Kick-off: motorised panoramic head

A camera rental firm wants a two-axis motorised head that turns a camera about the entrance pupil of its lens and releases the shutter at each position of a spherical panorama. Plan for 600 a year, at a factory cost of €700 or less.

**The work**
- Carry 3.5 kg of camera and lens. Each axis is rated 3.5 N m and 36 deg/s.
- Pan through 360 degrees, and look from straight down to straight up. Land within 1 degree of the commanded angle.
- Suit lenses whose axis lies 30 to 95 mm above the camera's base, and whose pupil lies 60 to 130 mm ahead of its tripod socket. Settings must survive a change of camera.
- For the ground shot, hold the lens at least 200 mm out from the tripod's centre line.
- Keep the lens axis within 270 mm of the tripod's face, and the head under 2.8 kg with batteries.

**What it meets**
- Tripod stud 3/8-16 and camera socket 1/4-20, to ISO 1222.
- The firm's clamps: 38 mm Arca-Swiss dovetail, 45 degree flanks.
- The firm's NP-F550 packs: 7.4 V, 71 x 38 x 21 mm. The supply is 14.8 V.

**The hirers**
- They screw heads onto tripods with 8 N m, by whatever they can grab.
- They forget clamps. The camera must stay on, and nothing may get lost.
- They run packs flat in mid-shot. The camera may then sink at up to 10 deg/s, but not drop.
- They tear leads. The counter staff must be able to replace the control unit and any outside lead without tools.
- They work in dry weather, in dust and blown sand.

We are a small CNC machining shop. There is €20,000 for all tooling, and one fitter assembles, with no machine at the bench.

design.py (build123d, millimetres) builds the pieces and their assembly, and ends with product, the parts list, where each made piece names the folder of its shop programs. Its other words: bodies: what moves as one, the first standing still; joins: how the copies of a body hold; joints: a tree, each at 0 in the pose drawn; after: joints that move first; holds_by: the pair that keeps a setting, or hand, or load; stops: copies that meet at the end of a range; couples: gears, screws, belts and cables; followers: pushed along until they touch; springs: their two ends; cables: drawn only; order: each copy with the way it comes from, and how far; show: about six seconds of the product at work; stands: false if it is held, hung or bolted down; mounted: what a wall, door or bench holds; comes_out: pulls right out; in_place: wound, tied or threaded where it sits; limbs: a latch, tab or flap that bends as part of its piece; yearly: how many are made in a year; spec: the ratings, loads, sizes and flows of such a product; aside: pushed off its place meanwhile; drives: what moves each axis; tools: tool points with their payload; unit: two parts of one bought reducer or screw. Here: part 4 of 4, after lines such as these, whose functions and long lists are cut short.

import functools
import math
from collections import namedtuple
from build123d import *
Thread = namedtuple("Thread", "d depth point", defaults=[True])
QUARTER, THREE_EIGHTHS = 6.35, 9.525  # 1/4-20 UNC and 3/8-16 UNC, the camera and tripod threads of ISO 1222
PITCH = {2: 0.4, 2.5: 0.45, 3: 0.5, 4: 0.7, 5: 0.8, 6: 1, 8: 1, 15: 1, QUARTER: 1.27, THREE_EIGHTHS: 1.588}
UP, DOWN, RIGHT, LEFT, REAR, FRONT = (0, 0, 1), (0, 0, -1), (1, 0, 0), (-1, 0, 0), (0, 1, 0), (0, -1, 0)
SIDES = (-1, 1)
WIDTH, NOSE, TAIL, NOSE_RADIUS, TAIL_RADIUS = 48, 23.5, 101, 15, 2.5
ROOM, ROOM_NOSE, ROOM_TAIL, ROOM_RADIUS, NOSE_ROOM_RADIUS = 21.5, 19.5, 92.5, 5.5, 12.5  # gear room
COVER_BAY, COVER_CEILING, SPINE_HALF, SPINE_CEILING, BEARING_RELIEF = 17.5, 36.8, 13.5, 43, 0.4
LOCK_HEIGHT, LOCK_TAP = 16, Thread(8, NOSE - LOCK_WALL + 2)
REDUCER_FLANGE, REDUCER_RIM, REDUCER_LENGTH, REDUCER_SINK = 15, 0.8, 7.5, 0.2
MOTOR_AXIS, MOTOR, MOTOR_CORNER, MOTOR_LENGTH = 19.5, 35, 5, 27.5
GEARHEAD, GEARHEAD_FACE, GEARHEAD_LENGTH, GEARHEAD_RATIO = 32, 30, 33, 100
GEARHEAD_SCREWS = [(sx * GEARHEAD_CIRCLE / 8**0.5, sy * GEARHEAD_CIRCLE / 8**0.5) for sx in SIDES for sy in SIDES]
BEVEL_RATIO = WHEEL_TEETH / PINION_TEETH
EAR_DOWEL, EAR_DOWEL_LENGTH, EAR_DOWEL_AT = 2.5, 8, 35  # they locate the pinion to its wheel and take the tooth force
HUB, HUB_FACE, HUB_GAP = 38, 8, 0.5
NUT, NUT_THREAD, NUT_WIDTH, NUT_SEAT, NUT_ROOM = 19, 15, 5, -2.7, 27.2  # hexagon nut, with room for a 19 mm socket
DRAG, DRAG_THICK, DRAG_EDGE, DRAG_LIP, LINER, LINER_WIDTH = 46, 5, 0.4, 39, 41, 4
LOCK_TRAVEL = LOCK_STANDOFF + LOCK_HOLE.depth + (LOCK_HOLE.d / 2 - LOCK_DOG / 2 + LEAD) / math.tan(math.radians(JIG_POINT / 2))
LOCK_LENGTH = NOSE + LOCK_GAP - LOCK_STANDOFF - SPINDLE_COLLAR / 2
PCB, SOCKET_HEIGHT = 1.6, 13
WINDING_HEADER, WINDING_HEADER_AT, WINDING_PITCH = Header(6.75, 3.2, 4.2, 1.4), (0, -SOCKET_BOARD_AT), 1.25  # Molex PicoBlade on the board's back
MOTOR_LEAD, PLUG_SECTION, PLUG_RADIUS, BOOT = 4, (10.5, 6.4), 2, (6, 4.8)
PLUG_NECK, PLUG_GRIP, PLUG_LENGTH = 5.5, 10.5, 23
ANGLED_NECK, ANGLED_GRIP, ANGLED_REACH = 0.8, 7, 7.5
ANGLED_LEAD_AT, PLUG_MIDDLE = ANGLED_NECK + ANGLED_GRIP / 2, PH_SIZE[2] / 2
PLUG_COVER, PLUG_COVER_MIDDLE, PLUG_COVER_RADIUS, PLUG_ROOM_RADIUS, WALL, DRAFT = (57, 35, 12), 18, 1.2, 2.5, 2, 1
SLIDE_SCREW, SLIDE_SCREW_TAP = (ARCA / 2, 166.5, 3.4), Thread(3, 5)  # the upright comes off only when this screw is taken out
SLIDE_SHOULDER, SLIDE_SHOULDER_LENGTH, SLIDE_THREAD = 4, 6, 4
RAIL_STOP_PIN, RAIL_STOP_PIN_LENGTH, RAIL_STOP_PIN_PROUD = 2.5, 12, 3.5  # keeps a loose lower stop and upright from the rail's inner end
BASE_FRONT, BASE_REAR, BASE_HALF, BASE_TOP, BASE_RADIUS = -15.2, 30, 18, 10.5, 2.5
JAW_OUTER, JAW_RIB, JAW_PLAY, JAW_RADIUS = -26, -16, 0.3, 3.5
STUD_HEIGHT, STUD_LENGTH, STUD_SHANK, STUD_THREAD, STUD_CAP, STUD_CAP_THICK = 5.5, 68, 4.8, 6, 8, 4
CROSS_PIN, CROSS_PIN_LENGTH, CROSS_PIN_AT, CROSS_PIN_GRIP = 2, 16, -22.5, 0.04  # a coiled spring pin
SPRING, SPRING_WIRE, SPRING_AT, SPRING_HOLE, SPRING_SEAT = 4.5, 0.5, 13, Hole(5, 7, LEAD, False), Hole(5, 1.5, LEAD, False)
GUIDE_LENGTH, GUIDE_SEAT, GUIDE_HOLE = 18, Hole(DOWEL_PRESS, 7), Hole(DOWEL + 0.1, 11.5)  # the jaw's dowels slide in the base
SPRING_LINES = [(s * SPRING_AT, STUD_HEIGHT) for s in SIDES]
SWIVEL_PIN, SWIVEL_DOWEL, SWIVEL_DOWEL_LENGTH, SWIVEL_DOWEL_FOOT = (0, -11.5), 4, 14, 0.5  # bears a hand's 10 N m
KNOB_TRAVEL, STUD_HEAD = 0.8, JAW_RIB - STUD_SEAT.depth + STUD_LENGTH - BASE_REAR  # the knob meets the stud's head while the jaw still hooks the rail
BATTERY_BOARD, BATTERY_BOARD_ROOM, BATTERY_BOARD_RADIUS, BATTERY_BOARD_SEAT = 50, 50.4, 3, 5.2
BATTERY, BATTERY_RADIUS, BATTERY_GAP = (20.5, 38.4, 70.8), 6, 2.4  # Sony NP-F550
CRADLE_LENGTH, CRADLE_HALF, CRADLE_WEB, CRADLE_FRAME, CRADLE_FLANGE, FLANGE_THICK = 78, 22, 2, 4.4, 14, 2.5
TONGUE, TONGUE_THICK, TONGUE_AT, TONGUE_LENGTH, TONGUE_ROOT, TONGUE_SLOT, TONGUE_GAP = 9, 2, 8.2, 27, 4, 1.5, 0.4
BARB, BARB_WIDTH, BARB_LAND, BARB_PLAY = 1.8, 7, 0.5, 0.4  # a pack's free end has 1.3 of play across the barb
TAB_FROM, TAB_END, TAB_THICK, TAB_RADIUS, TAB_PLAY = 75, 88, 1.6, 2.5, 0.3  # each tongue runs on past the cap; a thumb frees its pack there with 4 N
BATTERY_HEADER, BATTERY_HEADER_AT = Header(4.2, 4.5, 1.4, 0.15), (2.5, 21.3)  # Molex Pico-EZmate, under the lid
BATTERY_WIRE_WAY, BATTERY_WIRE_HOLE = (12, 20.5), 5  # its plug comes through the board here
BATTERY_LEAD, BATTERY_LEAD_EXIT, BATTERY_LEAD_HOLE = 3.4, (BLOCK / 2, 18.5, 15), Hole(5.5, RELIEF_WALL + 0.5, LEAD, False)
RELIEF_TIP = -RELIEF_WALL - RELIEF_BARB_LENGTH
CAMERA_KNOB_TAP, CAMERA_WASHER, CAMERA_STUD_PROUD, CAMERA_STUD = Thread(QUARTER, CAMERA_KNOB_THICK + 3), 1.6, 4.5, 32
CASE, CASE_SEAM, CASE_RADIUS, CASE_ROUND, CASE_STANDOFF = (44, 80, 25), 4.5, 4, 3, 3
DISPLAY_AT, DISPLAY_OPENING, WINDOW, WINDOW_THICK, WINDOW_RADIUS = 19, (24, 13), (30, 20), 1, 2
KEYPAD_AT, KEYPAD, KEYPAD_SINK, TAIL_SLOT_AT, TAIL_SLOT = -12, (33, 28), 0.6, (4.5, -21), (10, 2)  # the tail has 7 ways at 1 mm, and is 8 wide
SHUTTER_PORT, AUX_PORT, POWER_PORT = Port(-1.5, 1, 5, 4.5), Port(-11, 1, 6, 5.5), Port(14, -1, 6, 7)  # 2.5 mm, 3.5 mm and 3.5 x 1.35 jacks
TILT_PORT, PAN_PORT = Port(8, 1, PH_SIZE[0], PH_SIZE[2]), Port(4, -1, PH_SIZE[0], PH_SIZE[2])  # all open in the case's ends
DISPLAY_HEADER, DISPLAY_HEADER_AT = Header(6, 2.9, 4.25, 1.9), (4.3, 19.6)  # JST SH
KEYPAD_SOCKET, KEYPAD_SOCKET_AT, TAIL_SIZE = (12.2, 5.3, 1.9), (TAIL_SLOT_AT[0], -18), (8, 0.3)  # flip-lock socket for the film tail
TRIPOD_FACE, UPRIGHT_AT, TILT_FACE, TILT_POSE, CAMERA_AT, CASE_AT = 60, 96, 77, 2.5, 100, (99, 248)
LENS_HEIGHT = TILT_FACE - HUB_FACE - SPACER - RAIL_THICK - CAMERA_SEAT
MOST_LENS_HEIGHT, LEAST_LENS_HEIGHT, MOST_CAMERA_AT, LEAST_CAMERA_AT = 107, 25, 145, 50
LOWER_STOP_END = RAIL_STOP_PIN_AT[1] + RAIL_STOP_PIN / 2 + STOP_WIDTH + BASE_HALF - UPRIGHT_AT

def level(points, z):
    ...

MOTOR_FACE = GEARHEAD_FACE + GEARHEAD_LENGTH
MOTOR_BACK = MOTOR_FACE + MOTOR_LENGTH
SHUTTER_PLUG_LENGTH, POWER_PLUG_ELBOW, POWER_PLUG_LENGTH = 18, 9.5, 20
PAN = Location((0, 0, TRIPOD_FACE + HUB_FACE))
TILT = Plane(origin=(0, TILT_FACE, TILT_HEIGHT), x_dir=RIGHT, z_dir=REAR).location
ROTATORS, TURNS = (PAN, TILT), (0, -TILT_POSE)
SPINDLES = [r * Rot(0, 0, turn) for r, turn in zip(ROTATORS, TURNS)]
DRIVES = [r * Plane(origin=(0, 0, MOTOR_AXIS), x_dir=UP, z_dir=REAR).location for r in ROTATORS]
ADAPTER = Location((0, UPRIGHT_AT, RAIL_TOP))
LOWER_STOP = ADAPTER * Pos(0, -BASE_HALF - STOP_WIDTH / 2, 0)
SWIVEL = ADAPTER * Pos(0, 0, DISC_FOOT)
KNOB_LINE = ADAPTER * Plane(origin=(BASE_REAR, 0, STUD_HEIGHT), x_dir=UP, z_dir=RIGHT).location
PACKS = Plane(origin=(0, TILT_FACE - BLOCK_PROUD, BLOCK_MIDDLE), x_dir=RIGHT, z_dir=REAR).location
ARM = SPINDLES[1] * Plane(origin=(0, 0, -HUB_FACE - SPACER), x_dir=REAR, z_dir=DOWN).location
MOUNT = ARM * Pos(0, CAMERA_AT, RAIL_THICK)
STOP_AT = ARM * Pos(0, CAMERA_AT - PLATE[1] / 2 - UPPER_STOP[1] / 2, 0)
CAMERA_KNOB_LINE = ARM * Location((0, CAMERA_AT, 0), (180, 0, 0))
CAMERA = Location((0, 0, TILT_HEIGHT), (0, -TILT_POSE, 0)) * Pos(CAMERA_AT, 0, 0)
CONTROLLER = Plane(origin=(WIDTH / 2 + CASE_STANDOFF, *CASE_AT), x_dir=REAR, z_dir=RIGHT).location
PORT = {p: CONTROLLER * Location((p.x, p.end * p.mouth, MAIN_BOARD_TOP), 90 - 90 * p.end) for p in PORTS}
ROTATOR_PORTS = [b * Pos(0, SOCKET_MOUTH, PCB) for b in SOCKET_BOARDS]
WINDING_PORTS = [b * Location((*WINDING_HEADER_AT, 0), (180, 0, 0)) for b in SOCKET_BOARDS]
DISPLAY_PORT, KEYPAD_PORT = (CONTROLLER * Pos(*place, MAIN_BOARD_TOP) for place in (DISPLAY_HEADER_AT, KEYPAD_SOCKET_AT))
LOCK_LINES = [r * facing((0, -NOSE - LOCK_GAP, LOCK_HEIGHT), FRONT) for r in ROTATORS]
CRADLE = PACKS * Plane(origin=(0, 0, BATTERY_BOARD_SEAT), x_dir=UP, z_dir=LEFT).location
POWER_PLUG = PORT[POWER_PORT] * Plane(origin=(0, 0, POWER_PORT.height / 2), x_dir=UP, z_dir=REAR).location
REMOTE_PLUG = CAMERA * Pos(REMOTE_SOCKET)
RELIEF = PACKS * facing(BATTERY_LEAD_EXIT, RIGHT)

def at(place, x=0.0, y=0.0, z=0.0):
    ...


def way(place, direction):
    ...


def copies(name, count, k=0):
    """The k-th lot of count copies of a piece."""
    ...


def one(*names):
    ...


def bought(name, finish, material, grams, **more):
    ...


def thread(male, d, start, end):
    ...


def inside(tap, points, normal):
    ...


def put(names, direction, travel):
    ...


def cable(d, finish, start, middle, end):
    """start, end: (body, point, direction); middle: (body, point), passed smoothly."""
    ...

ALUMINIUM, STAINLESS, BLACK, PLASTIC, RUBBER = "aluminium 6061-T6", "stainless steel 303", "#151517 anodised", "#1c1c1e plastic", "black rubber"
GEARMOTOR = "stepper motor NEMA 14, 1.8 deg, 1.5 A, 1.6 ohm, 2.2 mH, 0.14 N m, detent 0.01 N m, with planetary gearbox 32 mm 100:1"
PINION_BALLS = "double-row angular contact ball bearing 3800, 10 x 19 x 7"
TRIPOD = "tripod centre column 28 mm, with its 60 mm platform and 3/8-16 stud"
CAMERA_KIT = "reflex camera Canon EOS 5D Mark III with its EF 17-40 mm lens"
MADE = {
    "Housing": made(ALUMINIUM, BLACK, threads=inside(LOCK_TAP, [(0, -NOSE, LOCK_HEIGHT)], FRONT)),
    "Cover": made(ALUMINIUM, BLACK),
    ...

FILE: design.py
STANDARD = {
    "Cover screw": "ISO4762 M3x30", "Cover dowel": "ISO2338 3x8", "Bearing outer ring": "BEARING 6903", "Bearing inner ring": "BEARING 6903",
    "Bulkhead screw": "ISO4762 M2.5x10", "Bulkhead dowel": f"ISO2338 {EAR_DOWEL}x{EAR_DOWEL_LENGTH}", "Gearhead screw": "ISO7380 M3x16", "Drag screw": "ISO4762 M2x12",
    "Anchor screw": "ISO7380 M2.5x8", "Socket board screw": "ISO7045 M2x6", "Plug cover screw": "ISO4762 M4x10", "Rail dowel": "ISO2338 3x8",
    "Lower stop screw": "ISO4762 M2.5x16", "Rail screw": "ISO4762 M3x8", "Slide stop pin": "ISO2338 3x10", "Rail stop pin": f"ISO2338 {RAIL_STOP_PIN}x{RAIL_STOP_PIN_LENGTH}", "Knob washer": "ISO7089 M5",
    "Jaw dowel": f"ISO2338 3x{GUIDE_LENGTH}", "Swivel plate screw": "ISO10642 M3x12", "Block screw": "ISO7380 M4x12", "Block dowel": "ISO2338 3x8",
    "Battery board screw": "ISO7045 M2x6", "Cradle screw": "TAPPING 2.2x6.5", "Cradle cap screw": "TAPPING 2.2x6.5", "Pivot screw": "ISO10642 M3x16", "Arm dowel": "ISO2338 3x14",
    "Upper stop screw": "ISO4762 M4x16", "Anti-twist screw": "ISO7380 M3x6", "Camera washer": "ISO7089 M6", "Controller screw": "TAPPING 2.2x9.5",
    "Controller foot": "FOOT 10x3",
}
BRIGHT = ("Cover screw", "Drag screw", "Anchor screw", "Lower stop screw", "Upper stop screw", "Anti-twist screw", "Cradle cap screw")
BOUGHT = {
    "Motor stator": bought(GEARMOTOR, "steel", "steel", 115),
    "Motor rotor": bought(GEARMOTOR, "steel", "steel", 30),
    "Sun gear": bought(GEARMOTOR, "steel", "steel", 2),
    "Planet carrier": bought(GEARMOTOR, "steel", "steel", 60),
    "Gearhead case": bought(GEARMOTOR, "steel", "steel", 70, threads=inside(Thread(3, 6.5), level(GEARHEAD_SCREWS, GEARHEAD_FACE), DOWN)),
    "Bevel wheel": bought("bevel gear module 1, 36 teeth, hardened, supplied bored 17 with a 5 mm keyway", "blackened steel", "steel", 26),
    "Bevel pinion": bought("bevel gear module 1, 18 teeth, hardened, supplied with a ground 10 mm hub and D-bore 6", "blackened steel", "steel", 10),
    "Pinion bearing outer ring": bought(PINION_BALLS, "steel", "steel", 5.5),
    "Pinion bearing inner ring": bought(PINION_BALLS, "steel", "steel", 2.5),
    "Wheel key": bought("parallel key DIN 6885-3 B 5x3x6", "steel", "steel", 0.7),
    "Hub key": bought("parallel key DIN 6885-3 B 5x3x6", "steel", "steel", 0.7),
    "Shim": bought("shim ring 17 x 21 x 0.5", "steel", "steel", 0.5),
    "Wave washer": bought("wave spring washer for a 30 mm bearing, free height 2.5, 60 N at 1.0", "steel", "spring steel", 0.5, flexible=True),
    "Locknut": bought("thin hexagon nut M15x1, 19 across flats", "steel", "steel", 5.3, threads=[thread(False, NUT_THREAD, (0, 0, 0), (0, 0, NUT_WIDTH))]),
    "Collar liner": bought(f"split guide ring {HUB} x {LINER} x {LINER_WIDTH}, acetal (POM)", "black plastic", "acetal (POM)", 1, flexible=True),
    "Lock pellet": bought("thread-locking pellet 2.5 x 3, polyurethane rubber", "#c9b26a rubber", "rubber", 0.02),
    "Thread reducer": bought("flanged thread reducer 3/8-16 to 1/4-20", "stainless steel", "stainless steel", 3, threads=[
        thread(True, THREE_EIGHTHS, (0, 0, -REDUCER_RIM), (0, 0, -REDUCER_LENGTH)), thread(False, QUARTER, (0, 0, 0), (0, 0, -REDUCER_LENGTH))]),
    "Swivel stop pin": bought(f"hardened dowel pin ISO 8734 {SWIVEL_DOWEL} x {SWIVEL_DOWEL_LENGTH}", "steel", "steel", 1.4),
    "Cross pin": bought(f"heavy coiled spring pin ISO 8748 {CROSS_PIN} x {CROSS_PIN_LENGTH}", "steel", "spring steel", 0.3),
    "Swivel shim": bought("shim ring DIN 988 15 x 21 x 0.2", "steel", "steel", 0.3),
    "Slide stop screw": bought("shoulder screw 4 x 6, M3", "stainless steel", "stainless steel", 1.4, threads=[thread(True, SLIDE_SCREW_TAP.d, (0, 0, 0), (0, 0, -SLIDE_THREAD))]),
    "Arm screw": bought("countersunk socket screw 3/8-16 x 1 1/8, 82 deg", "stainless steel", "stainless steel", 18, threads=[thread(True, THREE_EIGHTHS, (0, 0, -6), (0, 0, -28.6))]),
    "Upper stop washer": bought("heavy washer DIN 7349 M4", "stainless steel", "stainless steel", 1.2),
    "Spirit level": bought("circular spirit level 16 x 5.5", "#c9ccc4 plastic", "acrylic", 1.5),
    "Motor socket": bought("socket JST S4B-PH-K, 4 poles, keyed, 2 A", "white plastic", "PA6", 0.3),
    "Motor plug": bought("moulded plug JST PH, 4 poles, keyed, 2 A", PLASTIC, "PVC", 1.5),
    "Angled motor plug": bought("moulded angled plug JST PH, 4 poles, keyed, 2 A", PLASTIC, "PVC", 1),
    "Winding socket": bought("socket Molex PicoBlade 53047, 4 poles, keyed, 1 A", "white plastic", "PA6", 0.1),
    "Winding plug": bought("crimp plug Molex PicoBlade 51021, 4 poles, keyed, 1 A", "white plastic", "PA6", 0.1),
    "Battery socket": bought("socket Molex Pico-EZmate 78171, 2 poles, keyed, 2.5 A", PLASTIC, "PA6", 0.05),
    "Battery plug": bought("crimp plug Molex Pico-EZmate 78172, 2 poles, keyed, 2.5 A", PLASTIC, "PA6", 0.05),
    "Display socket": bought("socket JST BM04B-SRSS, 4 poles, keyed, 1 A", "white plastic", "PA6", 0.1),
    "Display plug": bought("crimp plug JST SH, 4 poles, keyed, 1 A", "white plastic", "PA6", 0.1),
    "Keypad socket": bought("flip-lock film socket Molex 200528, 7 ways at 1 mm", "white plastic", "PA6", 0.2),
    "Shutter jack": bought("stereo jack 2.5 mm for boards", PLASTIC, "PA6", 0.4),
    "Auxiliary jack": bought("stereo jack 3.5 mm for boards", PLASTIC, "PA6", 0.6),
    "Power jack": bought("DC jack 3.5 x 1.35 for boards, 2 A", PLASTIC, "PA6", 0.8),
    "Shutter plug": bought("moulded stereo plug 2.5 mm", PLASTIC, "PVC", 2),
    "Power plug": bought("moulded angled DC plug 3.5 x 1.35, 2 A", PLASTIC, "PVC", 3),
    "Remote plug": bought("moulded remote plug Canon N3", PLASTIC, "PVC", 4),
    "Strain relief": bought("snap-in strain relief grommet, moulded on the 3.4 mm cord, for a 5.5 mm hole", RUBBER, "rubber", 0.3),
    "Battery": bought("lithium-ion battery pack NP-F550, 7.4 V 2.2 Ah, with protection circuit and thermistor", "#2c2c2e plastic", "ABS", 100),
    "Display": bought("OLED display module 0.96 inch, I2C, 3.3 V 0.07 W", "black glass", "glass", 4),
    "Keypad": bought("membrane keypad, 6 keys, with the power and stop button and a 7-way tail at 1 mm", "dark grey plastic", "PET", 2),
    "Strap": bought("hook-and-loop strap 20 x 250", "black fabric", "fabric", 4, flexible=True),
    "Tripod platform": bought(TRIPOD, "#3c3c3e paint", "aluminium", 95, threads=[thread(True, THREE_EIGHTHS, (0, 0, 0), (0, 0, 9))]),
    "Tripod column": bought(TRIPOD, "#262823 paint", "aluminium", 14),
    "Camera": bought(CAMERA_KIT, "#29292b plastic", "magnesium", 950, prop=True, threads=inside(Thread(QUARTER, 6), [(0, LENS_HEIGHT, 0)], REAR)),
    "Camera panel": bought(CAMERA_KIT, "#4b513c plastic", "glass", 2, prop=True),
    "Lens": bought(CAMERA_KIT, PLASTIC, "PC", 460, prop=True),
    "Front element": bought(CAMERA_KIT, "#0b0a10 paint", "glass", 15, prop=True),
}
ROTATOR_CASE = {"Housing": 1, "Cover": 1, "Cover screw": 4, "Cover dowel": 2, "Thread reducer": 1, "Wave washer": 1, "Bearing outer ring": 2, "Bulkhead": 1,
                "Bulkhead screw": 2, "Bulkhead dowel": 2, "Pinion bearing outer ring": 1, "Gearhead screw": 4, "Motor stator": 1, "Gearhead case": 1,
                "Drag collar": 1, "Collar liner": 1, "Drag spring": 1, "Drag screw": 1, "Anchor screw": 1,
                "Socket board": 1, "Socket board screw": 2, "Motor socket": 1, "Motor plug": 1, "Winding socket": 1, "Winding plug": 1}
ROTATOR_OUTPUT = {"Spindle": 1, "Bearing inner ring": 2, "Bevel wheel": 1, "Wheel key": 1, "Shim": 1, "Output hub": 1, "Hub key": 1, "Locknut": 1}
ROTATOR_PINION, ROTATOR_ROTOR = {"Bevel pinion": 1, "Planet carrier": 1, "Pinion bearing inner ring": 1}, {"Motor rotor": 1, "Sun gear": 1}
AXES, RATED = ("pan", "tilt"), (3.5, 4)  # N m
CASE_BODIES = ("turntable", "upright")


def lot(counts, k):
    return [copy for name, count in counts.items() for copy in copies(name, count, k)]


def rotator_joins(k):
    n = k + 1
    return [
        [copies("Bearing inner ring", 2, k)[1], f"Spindle-{n}", "press"],
        *[[pin, f"Housing-{n}", "press"] for pin in copies("Cover dowel", 2, k)],
        *[[part, f"Bulkhead-{n}", "press"] for part in [f"Pinion bearing outer ring-{n}", *copies("Bulkhead dowel", 2, k)]],
        [f"Pinion bearing inner ring-{n}", f"Bevel pinion-{n}", "press"],
        *[[f"{lead} socket-{n}", f"Socket board-{n}", "solder"] for lead in ("Motor", "Winding")],
        *[[f"{lead} plug-{n}", f"{lead} socket-{n}", "press"] for lead in ("Motor", "Winding")],
        [f"Collar liner-{n}", f"Drag collar-{n}", "clamp"],
        [f"Lock pellet-{n}", f"Lock screw-{n}", "press"],
    ]


def rotator_steps(k):
    """One rotator, built on the bench."""
    n, name, place, spindle = k + 1, AXES[k], ROTATORS[k], SPINDLES[k]
    up, down, rear, front, left = (way(place, d) for d in (UP, DOWN, REAR, FRONT, LEFT))
    (low_in, top_in), (low_out, top_out) = copies("Bearing inner ring", 2, k), copies("Bearing outer ring", 2, k)
    return [
        {"group": f"{name} bulkhead", "steps": [
            {"put": [f"Bulkhead-{n}"]},
            put(copies("Bulkhead dowel", 2, k), up, 10),
            put([f"Pinion bearing {ring} ring-{n}" for ring in ("inner", "outer")], front, 10),
            put(f"Bevel pinion-{n}", front, 10)]},
        {"group": f"{name} drive", "steps": [
            {"put": [f"{part}-{n}" for part in ("Gearhead case", "Planet carrier", "Sun gear", "Motor stator", "Motor rotor")]},
            put(f"@{name} bulkhead", front, 28),
            put(copies("Gearhead screw", 4, k), front, 25)]},
        {"group": f"{name} spindle", "steps": [
            {"put": [f"Spindle-{n}"]},
            put(f"Wheel key-{n}", way(spindle, RIGHT), 8),
            put(f"Bevel wheel-{n}", up, 20),
            put(f"Shim-{n}", up, 10),
            put([top_in, top_out], up, 10)]},
        {"group": f"{name} socket", "steps": [
            {"put": [f"Socket board-{n}"]}, put(f"Motor socket-{n}", rear, 8), put(f"Winding socket-{n}", front, 8), put(f"Winding plug-{n}", front, 8)]},
        {"group": f"{name} collar", "steps": [
            {"put": [f"Drag collar-{n}"]}, put(f"Collar liner-{n}", up, 8), put(f"Drag spring-{n}", left, 15), put(f"Drag screw-{n}", left, 25)]},
        {"group": f"{name} lock", "steps": [{"put": [f"Lock screw-{n}"]}, put(f"Lock pellet-{n}", way(LOCK_LINES[k], RIGHT), 5)]},
        {"group": f"{name} rotator", "steps": [
            {"put": [f"Housing-{n}"]},
            put(copies("Cover dowel", 2, k), up, 8),
            put(f"Wave washer-{n}", up, 35),
            put([low_in, low_out], up, 35),
            put(f"@{name} drive", up, 35),
            put(copies("Bulkhead screw", 2, k), up, 25),
            put(f"@{name} spindle", up, 50),
            put(f"Cover-{n}", up, 15),
            put(copies("Cover screw", 4, k), down, 40),
            put(f"Thread reducer-{n}", up, 10),
            {"put": [f"Hub key-{n}"], "path": [[2 * v for v in way(spindle, RIGHT)], [15 * v for v in down]]},
            put(f"Output hub-{n}", down, 15),
            put(f"Locknut-{n}", down, 10),
            put(f"@{name} collar", down, 12),
            put(f"Anchor screw-{n}", down, 15),
            put(f"@{name} lock", front, 18),
            put(f"@{name} socket", rear, 10),
            put(copies("Socket board screw", 2, k), rear, 12)]},
    ]

def motor_wires(k):
    """From the motor's rear cap, in a loop under the cover that lets their plug be mated outside, and down behind the motor."""
    place, body, top = ROTATORS[k], CASE_BODIES[k], MOTOR_AXIS + MOTOR / 2
    loop, gap, turn, middle, wires = (top + SPINE_CEILING) / 2, (MOTOR_BACK + ROOM_TAIL) / 2, MOTOR_BACK - 16, 5.1, []
    for n, colour in enumerate(("black", "green", "red", "blue")):
        r, pin = 6.6 - n, (1.5 - n) * WINDING_PITCH
        out, back, z = middle + r, middle - r, SOCKET_HEIGHT + pin
        points = [(out, MOTOR_BACK - 7, loop), (out, turn, loop), (middle, turn - r, loop), (back, turn, loop), (back, gap - 3, loop),
                  (back, gap, loop - 3), (back, gap, loop - 6), (back, gap, z + 9), (back, gap, z + 6), (back / 2, gap, z + 2.4)]
        wires.append(cable(0.7, f"{colour} plastic", (body, at(place, out, MOTOR_BACK - 4, top), way(place, UP)), [(body, at(place, *p)) for p in points],
                           (body, at(WINDING_PORTS[k], pin, 0, WINDING_HEADER.height + WINDING_HEADER.proud), way(place, REAR))))
    return wires


def battery_wires():
    """From the strain relief along the bay's floor, and through the board to their plug under the lid."""
    (x, y), lid_side = BATTERY_WIRE_WAY, BATTERY_BOARD_SEAT - PCB - BATTERY_HEADER.height / 2
    return [cable(0.9, f"{colour} plastic", ("upright", at(RELIEF, z=RELIEF_TIP), LEFT),
                  [("upright", at(PACKS, *p)) for p in ((x + 8.3, y - 0.9 + s * 0.4, 15.8), (x + 6.2, y + s * 0.5, 21), (x + 1.5, y + s * 0.6, 26), (x - 3, y + s * 0.6, 21),
                                                       (x + 1.2, y + s * 0.6, 9), (x - 0.2, y + s * 0.6, 4.3))],
                  ("upright", at(PACKS, BATTERY_HEADER_AT[0] + BATTERY_HEADER.depth / 2, BATTERY_HEADER_AT[1] + s * 0.6, lid_side), LEFT))
            for colour, s in zip(("red", "black"), SIDES)]


def coil(start, end, radius, turns):
    """Points round the coiled part of a cord."""
    start, end = Vector(start), Vector(end)
    plane = Plane(origin=start, x_dir=(end - start).cross(Vector(UP)), z_dir=end - start)
    return [plane.from_local_coords((radius * math.cos(n * math.pi / 2), radius * math.sin(n * math.pi / 2), (end - start).length * n / (4 * turns))) for n in range(4 * turns + 1)]


ALONG_ARM, OFF_ARM = way(ARM, REAR), way(ARM, UP)
BEHIND_ARM = way(ARM, DOWN)
KNOB_OPEN, LOCKED = round(360 * KNOB_TRAVEL / PITCH[STUD_THREAD]), round(-360 * LOCK_TRAVEL / PITCH[LOCK_TAP.d])
LATCHES, LATCH_ROOT = ("upper", "lower"), CRADLE_LENGTH - TONGUE_LENGTH
LATCH_OPEN = round(math.degrees((BARB + TAB_PLAY) / (BATTERY_GAP + BATTERY[2] + BARB_PLAY - LATCH_ROOT)), 1)
upright, turntable = (lambda *points: [("upright", p) for p in points]), (lambda *points: [("turntable", p) for p in points])

product = {
    "name": "Dual-axis robotic panoramic head",
    "yearly": 600,
    "pieces": {
        **{name: {"folder": name.lower().replace(" ", "_").replace("-", "_"), **piece} for name, piece in MADE.items()},
        **{name: {"bought": part, **({"finish": "stainless steel"} if name in BRIGHT else {})} for name, part in STANDARD.items()},
        **BOUGHT,
    },
    "bodies": {
        "tripod": one("Tripod platform", "Tripod column") + lot(ROTATOR_OUTPUT, 0),
        "turntable": lot(ROTATOR_CASE, 0) + one("Plug cover", "Lower rail", "Spirit level", "Slide stop screw", "Rail stop pin") + lot({"Plug cover screw": 2, "Rail dowel": 2, "Rail screw": 2}, 0),
        **{f"{name} pinion": lot(ROTATOR_PINION, k) for k, name in enumerate(AXES)},
        **{f"{name} rotor": lot(ROTATOR_ROTOR, k) for k, name in enumerate(AXES)},
        **{f"{name} lock": lot({"Lock screw": 1, "Lock pellet": 1}, k) for k, name in enumerate(AXES)},
        "lower stop": one("Lower stop", "Stop jaw", "Lower stop screw"),
        "adapter": one("Nadir base", "Pivot", "Swivel shim", "Pivot washer", "Thrust washer", "Swivel stop pin", "Slide stop pin", "Knob washer") + lot({"Pivot screw": 2, "Jaw spring": 2}, 0),
        "nadir jaw": one("Nadir jaw", "Nadir stud", "Cross pin") + copies("Jaw dowel", 2),
        "nadir knob": one("Nadir knob"),
        "upright": lot(ROTATOR_CASE, 1) + ["Motor socket-3", "Motor socket-4"] + one(
            "Swivel plate", "Battery block", "Lid", "Battery board", "Cradle", "Strain relief", "Controller back", "Controller front", "Main board", "Display",
            "Display window", "Keypad", "Shutter jack", "Auxiliary jack", "Power jack", "Shutter plug", "Power plug", "Strap",
            "Cradle cap", "Cradle cap screw", "Battery socket", "Battery plug", "Display socket", "Display plug", "Keypad socket") + lot({
                "Swivel plate screw": 3, "Block screw": 2, "Block dowel": 2, "Battery board screw": 2, "Contact pin": 4, "Cradle screw": 2, "Battery": 2,
                "Controller screw": 4, "Controller foot": 2, "Angled motor plug": 2}, 0),
        "arm": lot(ROTATOR_OUTPUT, 1) + one("Rail spacer", "Upper rail", "Arm screw") + copies("Arm dowel", 2),
        "upper stop": one("Upper stop", "Upper stop washer", "Upper stop screw"),
        "camera": one("Camera plate", "Camera washer", "Camera", "Camera panel", "Lens", "Front element", "Remote plug") + lot({"Pad": 2, "Anti-twist plate": 2, "Anti-twist screw": 4}, 0),
        "camera knob": one("Camera knob", "Camera stud"),
    },
    # Removable thread locker keeps the locknuts and the gearhead, bulkhead, drag, pivot and arm screws; it is no join here
    # The two screws of the ABS plug cover come with a nylon patch and go in dry.
    "joins": [
        *rotator_joins(0), *rotator_joins(1),
        *[[pin, "Lower rail-1", "press"] for pin in copies("Rail dowel", 2) + one("Rail stop pin")],
        ["Spirit level-1", "Lower rail-1", "glue"],
        *[[pin, "Nadir jaw-1", "press"] for pin in copies("Jaw dowel", 2) + one("Cross pin")],
        *[[pin, "Nadir base-1", "press"] for pin in one("Swivel stop pin", "Slide stop pin")],
        ["Camera stud-1", "Camera knob-1", "glue"],
        *[[pin, "Battery block-1", "press"] for pin in copies("Block dowel", 2)],
        ["Lid-1", "Battery block-1", "glue"],
        ["Strain relief-1", "Battery block-1", "snap"],
        *[[pin, "Battery board-1", "solder"] for pin in copies("Contact pin", 4) + one("Battery socket")],
        *[[f"{lead} plug-1", f"{lead} socket-1", "press"] for lead in ("Battery", "Display")],
        *[[pack, "Cradle-1", "snap"] for pack in copies("Battery", 2)],
        *[[pin, "Rail spacer-1", "press"] for pin in copies("Arm dowel", 2)],
        *[[pad, "Camera plate-1", "glue"] for pad in copies("Pad", 2)],
        *[[part, "Main board-1", "solder"] for part in ["Motor socket-3", "Motor socket-4"] + one("Shutter jack", "Auxiliary jack", "Power jack", "Display socket", "Keypad socket")],
        *[[part, "Controller front-1", "glue"] for part in one("Display", "Display window", "Keypad")],
        *[[foot, "Controller back-1", "glue"] for foot in copies("Controller foot", 2)],
        ["Angled motor plug-1", "Motor socket-3", "press"],
        ["Angled motor plug-2", "Motor socket-4", "press"],
        ["Shutter plug-1", "Shutter jack-1", "press"],
        ["Power plug-1", "Power jack-1", "press"],
        ["Strap-1", "Housing-2", "tie"],
        ["Strap-1", "Controller back-1", "tie"],
    ],
    # Each rail stop also follows its slide outward, to the slide's end
    "joints": [
        {"name": "pan", "type": "hinge", "on": "tripod", "moves": "turntable", "at": at(PAN), "axis": UP, "range": [-180, 180]},
        {"name": "lower stop", "type": "slide", "on": "turntable", "moves": "lower stop", "at": at(LOWER_STOP), "axis": REAR,
         "range": [LOWER_STOP_END, 0], "holds_by": ["Stop jaw-1", "Lower rail-1"]},
        {"name": "lower slide", "type": "slide", "on": "turntable", "moves": "adapter", "at": at(ADAPTER), "axis": REAR,
         "range": [LEAST_LENS_HEIGHT - LENS_HEIGHT, MOST_LENS_HEIGHT - LENS_HEIGHT], "after": {"nadir knob": 180, "lower stop": LEAST_LENS_HEIGHT - LENS_HEIGHT},
         "holds_by": ["Nadir jaw-1", "Lower rail-1"]},
        {"name": "nadir jaw", "type": "slide", "on": "adapter", "moves": "nadir jaw", "at": at(ADAPTER, JAW_RIB, 0, STUD_HEIGHT), "axis": LEFT, "range": [0, KNOB_TRAVEL]},
        {"name": "nadir knob", "type": "screw", "on": "nadir jaw", "moves": "nadir knob", "at": at(KNOB_LINE), "axis": RIGHT, "pitch": PITCH[STUD_THREAD], "range": [0, KNOB_OPEN]},
        {"name": "nadir swivel", "type": "hinge", "on": "adapter", "moves": "upright", "at": at(SWIVEL), "axis": DOWN, "range": [0, 180],
         "after": {"nadir knob": 180}, "holds_by": ["Nadir jaw-1", "Swivel plate-1"]},
        {"name": "tilt", "type": "hinge", "on": "upright", "moves": "arm", "at": at(TILT), "axis": REAR, "range": [TILT_POSE - 90, TILT_POSE + 90]},
        {"name": "upper stop", "type": "slide", "on": "arm", "moves": "upper stop", "at": at(STOP_AT), "axis": ALONG_ARM,
         "range": [LEAST_CAMERA_AT - CAMERA_AT, 0], "holds_by": ["Upper stop-1", "Upper rail-1"]},
        {"name": "upper slide", "type": "slide", "on": "arm", "moves": "camera", "at": at(MOUNT), "axis": ALONG_ARM,
         "range": [LEAST_CAMERA_AT - CAMERA_AT, MOST_CAMERA_AT - CAMERA_AT], "after": {"camera knob": 90, "upper stop": LEAST_CAMERA_AT - CAMERA_AT},
         "holds_by": ["Camera plate-1", "Upper rail-1"]},
        {"name": "camera knob", "type": "screw", "on": "camera", "moves": "camera knob", "at": at(CAMERA_KNOB_LINE), "axis": BEHIND_ARM, "pitch": PITCH[QUARTER],
         "range": [0, math.ceil(CAMERA_STUD_PROUD / PITCH[QUARTER]) * 360], "comes_out": True},
        *[{"name": f"{name} lock", "type": "screw", "on": CASE_BODIES[k], "moves": f"{name} lock", "at": at(ROTATORS[k], 0, -NOSE, LOCK_HEIGHT),
           "axis": way(ROTATORS[k], FRONT), "pitch": PITCH[LOCK_TAP.d], "range": [LOCKED, math.ceil(LOCK_LENGTH / PITCH[LOCK_TAP.d]) * 360], "comes_out": True,
           "after": {name: -TURNS[k]}} for k, name in enumerate(AXES)],
        *[{"name": f"{name} {part}", "type": "hinge", "on": CASE_BODIES[k], "moves": f"{name} {part}", "at": at(DRIVES[k], z=z), "axis": way(DRIVES[k], UP)}
          for k, name in enumerate(AXES) for part, z in (("pinion", GEARHEAD_FACE), ("rotor", MOTOR_FACE))],
    ],
    "stops": [
        {"joint": "lower stop", "at": 0, "between": ["Lower stop-1", "Nadir base-1"]},
        {"joint": "lower stop", "at": LOWER_STOP_END, "between": ["Stop jaw-1", "Rail stop pin-1"]},
        {"joint": "lower slide", "at": LEAST_LENS_HEIGHT - LENS_HEIGHT, "between": ["Nadir base-1", "Lower stop-1"]},
        {"joint": "nadir jaw", "at": 0, "between": ["Nadir jaw-1", "Lower rail-1"]},
        {"joint": "lower slide", "at": MOST_LENS_HEIGHT - LENS_HEIGHT, "between": ["Slide stop pin-1", "Slide stop screw-1"]},
        {"joint": "nadir knob", "at": KNOB_OPEN, "between": ["Nadir knob-1", "Nadir stud-1"]},
        *[{"joint": "nadir swivel", "at": angle, "between": ["Swivel plate-1", "Swivel stop pin-1"]} for angle in (0, 180)],
        {"joint": "upper stop", "at": LEAST_CAMERA_AT - CAMERA_AT, "between": ["Upper stop-1", "Upper rail-1"]},
        {"joint": "upper stop", "at": 0, "between": ["Upper stop-1", "Camera plate-1"]},
        {"joint": "upper slide", "at": LEAST_CAMERA_AT - CAMERA_AT, "between": ["Camera plate-1", "Upper stop-1"]},
        {"joint": "upper slide", "at": MOST_CAMERA_AT - CAMERA_AT, "between": ["Camera stud-1", "Upper rail-1"]},
        *[{"joint": f"{name} lock", "at": LOCKED, "between": [f"Lock screw-{k + 1}", f"Spindle-{k + 1}"]} for k, name in enumerate(AXES)],
    ],
    "couples": [
        *[{"follows": f"{name} pinion", "drive": name, "ratio": sense * BEVEL_RATIO, "between": [f"Bevel pinion-{k + 1}", f"Bevel wheel-{k + 1}"]}
          for k, (name, sense) in enumerate(zip(AXES, (1, -1)))],
        *[{"follows": f"{name} rotor", "drive": f"{name} pinion", "ratio": GEARHEAD_RATIO, "between": [f"Sun gear-{k + 1}", f"Planet carrier-{k + 1}"], "unit": True}
          for k, name in enumerate(AXES)],
    ],
    "limbs": [
        {"name": f"{name} pack latch", "of": "Cradle-1", "at": at(CRADLE, LATCH_ROOT, s * TONGUE_AT, s * TONGUE_THICK / 2), "axis": way(CRADLE, (0, s, 0)), "range": [0, LATCH_OPEN],
         "box": [[LATCH_ROOT, s * TONGUE_AT - (TONGUE + TONGUE_SLOT) / 2, -CRADLE_FRAME], [TAB_END + 1, s * TONGUE_AT + (TONGUE + TONGUE_SLOT) / 2, CRADLE_FRAME]]}
        for name, s in zip(LATCHES, SIDES)],
    "followers": [{"joint": "nadir jaw", "between": ["Nadir knob-1", "Knob washer-1"], "toward": 1}],
    "springs": [
        {"copy": spring, "from": ["adapter", at(ADAPTER, BASE_FRONT + SPRING_HOLE.depth, y, z)], "to": ["nadir jaw", at(ADAPTER, JAW_RIB - SPRING_SEAT.depth, y, z)]}
        for spring, (y, z) in zip(copies("Jaw spring", 2), SPRING_LINES)],
    # At 0.94 A the motor gives 0.052 N m net at rest and 0.046 at 1200 rpm, which is 36 degrees a second. Against the collar's tight sense the joint has 5.7 and 4.9 N m.
    # The tilt's rated torque carries the arm and 3.5 kg to 110 mm from the tilt axis, or 3.3 kg at the slide's end, where 3.5 kg would ask 4.2 N m.
    # Without current the motor's detent and the collar hold about 3.5 N m. Should the rotor slip or still run, its closed windings
    # brake it, at full speed with 3.8 N m at the joint, so that even this load sinks by no more than about 5 degrees a second.
    # Locked, the head is tightened on its tripod with a hand's 8 N m; that joint lets go at 6.8 N m, after the motor has stalled.
    "drives": [{"joint": name, "by": [f"Motor stator-{k + 1}", f"Motor rotor-{k + 1}"], "rated": RATED[k], "peak": 5, "speed": 36} for k, name in enumerate(AXES)],
    "tools": [{"on": "Camera plate-1", "at": at(CAMERA, -30), "payload_kg": 3.5}],
    # Rails: 14.8 V, 1.3 A from two packs in series, through the battery board's 1.5 A resettable fuse, the battery lead, the power jack, a reverse-polarity diode
    #        and the power switch Q2. A suppressor diode takes what a motor gives back when an axis is forced round.
    #        3.3 V, 0.5 A from the main board's step-down converter, for Wi-Fi module, drivers' logic, port expander, buzzer and display.
    # Pan motor: driver U2, 0.94 A a phase, grey lead to the socket beside the plug cover, four wires from there. Its loop pays out for slide and swivel.
    # Tilt motor: driver U3, 0.94 A a phase, black lead to the socket above the battery block, four wires from there. Both leads unplug at either end.
    # Stop: the power key ramps both motors down in 0.05 s, and clears the latch U8, which cuts both drivers' step pulses after 0.1 s, whatever the firmware does.
    #       The drivers keep their holding current. Only the start key sets the latch again. A long press switches the head off.
    # Brake: relay K1, 12 V, 10 mA from the packs, drops when the head is switched off or a pack cuts out, and closes each tilt winding through 3.3 ohm.
    #        There are no encoders or fans.
    # Camera: optocouplers U6 and U7 close focus and release through the coiled lead. Sensors: battery divider; flash sync or infrared at the auxiliary jack,
    #         whose supply contact is fed through 220 ohm.
    "cables": [
        cable(MOTOR_LEAD, "#5a5a5c rubber", ("upright", at(PORT[PAN_PORT], ANGLED_REACH, ANGLED_LEAD_AT, PLUG_MIDDLE), FRONT),
              upright((36, 88.5, 204), (39.5, 80, 199), (42.5, 77, 192.5), (50.5, 81.5, 172), (57, 81.5, 149)) + turntable(
                  (57, 87.5, 131), (50.5, 96.5, 114), (44, 96.5, 98), (39.5, 87, 85.5), (40, 71, 79), (50.5, 58, 77.5), (70, 57, 77.5), (82, 73.5, 78), (77, 91.5, 79), (63.5, 101.5, 80.5)),
              ("turntable", at(ROTATOR_PORTS[0], 0, PLUG_LENGTH, PLUG_MIDDLE), LEFT)),
        cable(MOTOR_LEAD, RUBBER, ("upright", at(PORT[TILT_PORT], ANGLED_REACH, ANGLED_LEAD_AT, PLUG_MIDDLE), REAR),
              upright((34.5, 124.5, 287.5), (33, 130, 277.5), (31.5, 127.5, 258.5), (33.5, 125.5, 226.5), (33, 123.5, 195.5), (33, 123, 168), (37.5, 117, 152), (49.5, 107.5, 144),
                      (63.5, 100, 149), (72, 95, 159.5), (73.5, 92.5, 173.5), (66.5, 92, 186), (59, 91, 193)),
              ("upright", at(ROTATOR_PORTS[1], 0, PLUG_LENGTH, PLUG_MIDDLE), LEFT)),
        cable(BATTERY_LEAD, RUBBER, ("upright", at(POWER_PLUG, POWER_PLUG_LENGTH, 0, POWER_PLUG_ELBOW), RIGHT),
              upright((67.5, 121, 186.5), (64, 124.5, 179), (45.5, 128.5, 171), (38.5, 122.5, 158.5), (53.5, 118.5, 144.5), (72.5, 118.5, 159.5), (70.5, 105, 170),
                      (62, 94.5, 168), (53.5, 90, 160.5), (45, 89.5, 154.5), (35, 90, 152.5), (29, 90, 152.5)),
              ("upright", at(RELIEF, z=RELIEF_TIP), LEFT)),
        *battery_wires(),
        cable(2.8, RUBBER, ("upright", at(PORT[SHUTTER_PORT], 0, SHUTTER_PLUG_LENGTH, SHUTTER_PORT.height / 2), UP),
              upright((35.5, 101, 314), (38, 111, 319), (41, 120, 324), *coil((36, 116, 335), (26, 60, 337), 4.6, 16)) +
              [("camera", p) for p in ((27, 50, 333), (42, 46, 318), (62, 47, 290), (77, 47, 262), (92, 43, 240))],
              ("camera", at(REMOTE_PLUG, 0, 29, -8.5), FRONT)),
        *motor_wires(0), *motor_wires(1),
        cable(0.8, "grey plastic", ("upright", at(CONTROLLER, -6, DISPLAY_AT + 11, CASE[2] - WALL - 2.8), LEFT),
              upright(*[at(CONTROLLER, *p) for p in ((-6, 26, 13.6), (-7, 12, 13), (-1.5, 5.5, 13.5), (4.3, 11, 14.6), (4.3, 16.5, 14.8))]),
              ("upright", at(DISPLAY_PORT, z=DISPLAY_HEADER.height + DISPLAY_HEADER.proud), LEFT)),
        cable(TAIL_SIZE[1], "clear", ("upright", at(CONTROLLER, *TAIL_SLOT_AT, CASE[2] - KEYPAD_SINK), LEFT),
              upright(*[at(CONTROLLER, TAIL_SLOT_AT[0], y, z) for y, z in ((-18, 17.5), (-5, 17), (-0.5, 13.5), (-5, 10), (-13, 9.2))]),
              ("upright", at(KEYPAD_PORT, z=KEYPAD_SOCKET[2] / 2), DOWN)),
    ],
    "order": [
        *rotator_steps(0), *rotator_steps(1),
        {"group": "battery holder", "steps": [
            {"put": ["Battery board-1"]}, put("Battery socket-1", FRONT, 5), put(copies("Contact pin", 4), REAR, 10), put("Cradle-1", REAR, 15),
            put(copies("Cradle screw", 2), FRONT, 12), put("Cradle cap-1", REAR, 14), put("Cradle cap screw-1", REAR, 12)]},
        {"group": "block", "steps": [{"put": ["Battery block-1"]}, put(copies("Block dowel", 2), UP, 8), put("Strain relief-1", RIGHT, 10)]},
        {"group": "base", "steps": [
            {"put": ["Nadir base-1"]}, put("Swivel stop pin-1", DOWN, 16), put("Slide stop pin-1", DOWN, 8), put("Thrust washer-1", UP, 8)]},
        {"group": "swivel", "steps": [{"put": ["Swivel plate-1"]}, put("Pivot washer-1", UP, 5), put("Swivel shim-1", UP, 5), put("Pivot-1", UP, 15)]},
        {"group": "jaw", "steps": [{"put": ["Nadir jaw-1"]}, put(copies("Jaw dowel", 2), RIGHT, 10), put(copies("Jaw spring", 2), RIGHT, 18)]},
        {"group": "nadir knob", "steps": [{"put": ["Nadir knob-1"]}, put("Nadir stud-1", RIGHT, 75), put("Knob washer-1", LEFT, 60)]},
        {"group": "rail", "steps": [{"put": ["Lower rail-1"]}, put(copies("Rail dowel", 2), DOWN, 8), put("Rail stop pin-1", RIGHT, 15)]},
        {"group": "upright", "steps": [
            {"put": ["@tilt rotator"]},
            put("@block", DOWN, 15),
            put(copies("Block screw", 2), DOWN, 70),
            put("@battery holder", FRONT, 90),
            put(copies("Battery board screw", 2), FRONT, 15),
            put("Battery plug-1", FRONT, 5),
            put("Lid-1", FRONT, 5),
            put("@swivel", DOWN, 8),
            put(copies("Swivel plate screw", 3), DOWN, 18),
            put("@base", DOWN, 10),
            put(copies("Pivot screw", 2), DOWN, 22),
            put("@jaw", LEFT, 20),
            put("@nadir knob", RIGHT, 65),
            put("Cross pin-1", DOWN, 20)]},
        {"group": "lower stop", "steps": [{"put": ["Lower stop-1"]}, put("Stop jaw-1", RIGHT, 5), put("Lower stop screw-1", RIGHT, 20)]},
        {"group": "spacer", "steps": [{"put": ["Rail spacer-1"]}, put(copies("Arm dowel", 2), OFF_ARM, 15)]},
        {"group": "camera plate", "steps": [
            {"put": ["Camera plate-1"]}, put(copies("Pad", 2), OFF_ARM, 5), put(copies("Anti-twist plate", 2), OFF_ARM, 8), put(copies("Anti-twist screw", 4), OFF_ARM, 12)]},
        {"group": "camera knob", "steps": [{"put": ["Camera knob-1"]}, put("Camera stud-1", OFF_ARM, 15), put("Camera washer-1", OFF_ARM, 30)]},
        {"group": "main board", "steps": [
            {"put": ["Main board-1"]},
            put(["Motor socket-3", "Motor socket-4"] + one("Shutter jack", "Auxiliary jack", "Power jack", "Display socket", "Keypad socket"), RIGHT, 8),
            put("Display plug-1", RIGHT, 8)]},
        {"group": "controller face", "steps": [
            {"put": ["Controller front-1"]}, put("Display-1", LEFT, 22), put(one("Display window", "Keypad"), RIGHT, 5)]},
        {"group": "controller", "steps": [
            {"put": ["Controller back-1"]}, put("@main board", RIGHT, 8), put("@controller face", RIGHT, 15),
            put(copies("Controller screw", 4), LEFT, 18), put(copies("Controller foot", 2), LEFT, 5)]},
        {"put": one("Tripod column", "Tripod platform")},
        put("@pan rotator", UP, 15),
        put("Plug cover-1", REAR, 15),
        put(copies("Plug cover screw", 2), REAR, 25),
        put("@rail", UP, 10),
        put(copies("Rail screw", 2), UP, 18),
        put("Spirit level-1", UP, 10),
        put("@lower stop", REAR, 105),
        put("@upright", REAR, 100),
        put("Slide stop screw-1", RIGHT, 15),
        put("@spacer", OFF_ARM, 10),
        put("Upper rail-1", OFF_ARM, 10),
        put("Arm screw-1", OFF_ARM, 35),
        put("Upper stop-1", OFF_ARM, 10),
        put("Upper stop washer-1", BEHIND_ARM, 10),
        put("Upper stop screw-1", BEHIND_ARM, 22),
        put("@camera plate", ALONG_ARM, 95),
        put("@camera knob", BEHIND_ARM, 30),
        put(one("Camera", "Camera panel", "Lens", "Front element"), OFF_ARM, 20),
        put("@controller", RIGHT, 10),
        {"put": ["Strap-1"], "in_place": "wound"},
        *[{**put(pack, REAR, 80), "aside": {f"{name} pack latch": [s * BARB, 0, 0]}} for pack, name, s in zip(copies("Battery", 2), LATCHES, SIDES)],
        put(copies("Motor plug", 2), RIGHT, 15),
        put("Angled motor plug-1", DOWN, 8),
        put("Angled motor plug-2", UP, 8),
        put("Shutter plug-1", UP, 15),
        put("Power plug-1", DOWN, 12),
        put("Remote plug-1", way(CAMERA, DOWN), 10),
    ],
    "show": [
        {"move": {"pan": 45}, "seconds": 0.8}, {"move": {"pan": 90}, "seconds": 0.8},
        {"move": {"tilt": 45}, "seconds": 0.8}, {"move": {"pan": -90}, "seconds": 1.5},
        {"move": {"tilt": TILT_POSE + 90}, "seconds": 0.8}, {"move": {"tilt": -45, "pan": 0}, "seconds": 1.5},
        {"move": {"nadir knob": 180}, "seconds": 0.3},
        {"move": {"lower slide": 60, "nadir swivel": 180, "tilt": TILT_POSE - 90}, "seconds": 1.5},
        {"move": {"lower slide": 0, "nadir swivel": 0, "tilt": 0}, "seconds": 1.5},
        {"move": {"nadir knob": 0}, "seconds": 0.3},
    ],
    "stands": False,
    "mounted": ["Tripod column-1"],
    "spec": {
        "grams": 2075 + 2 * 100 + 109,
        "volts": 14.8,
        "mates": [["Spindle-1", "3/8-16"], ["Camera stud-1", "1/4-20"]],
        "loads": [{"on": "Camera plate-1", "newtons": 35, "way": DOWN, "at": at(CAMERA, -30)}, {"joint": "tilt", "newton_metres": RATED[1]}, {"joint": "pan", "newton_metres": RATED[0]}],
    },
}
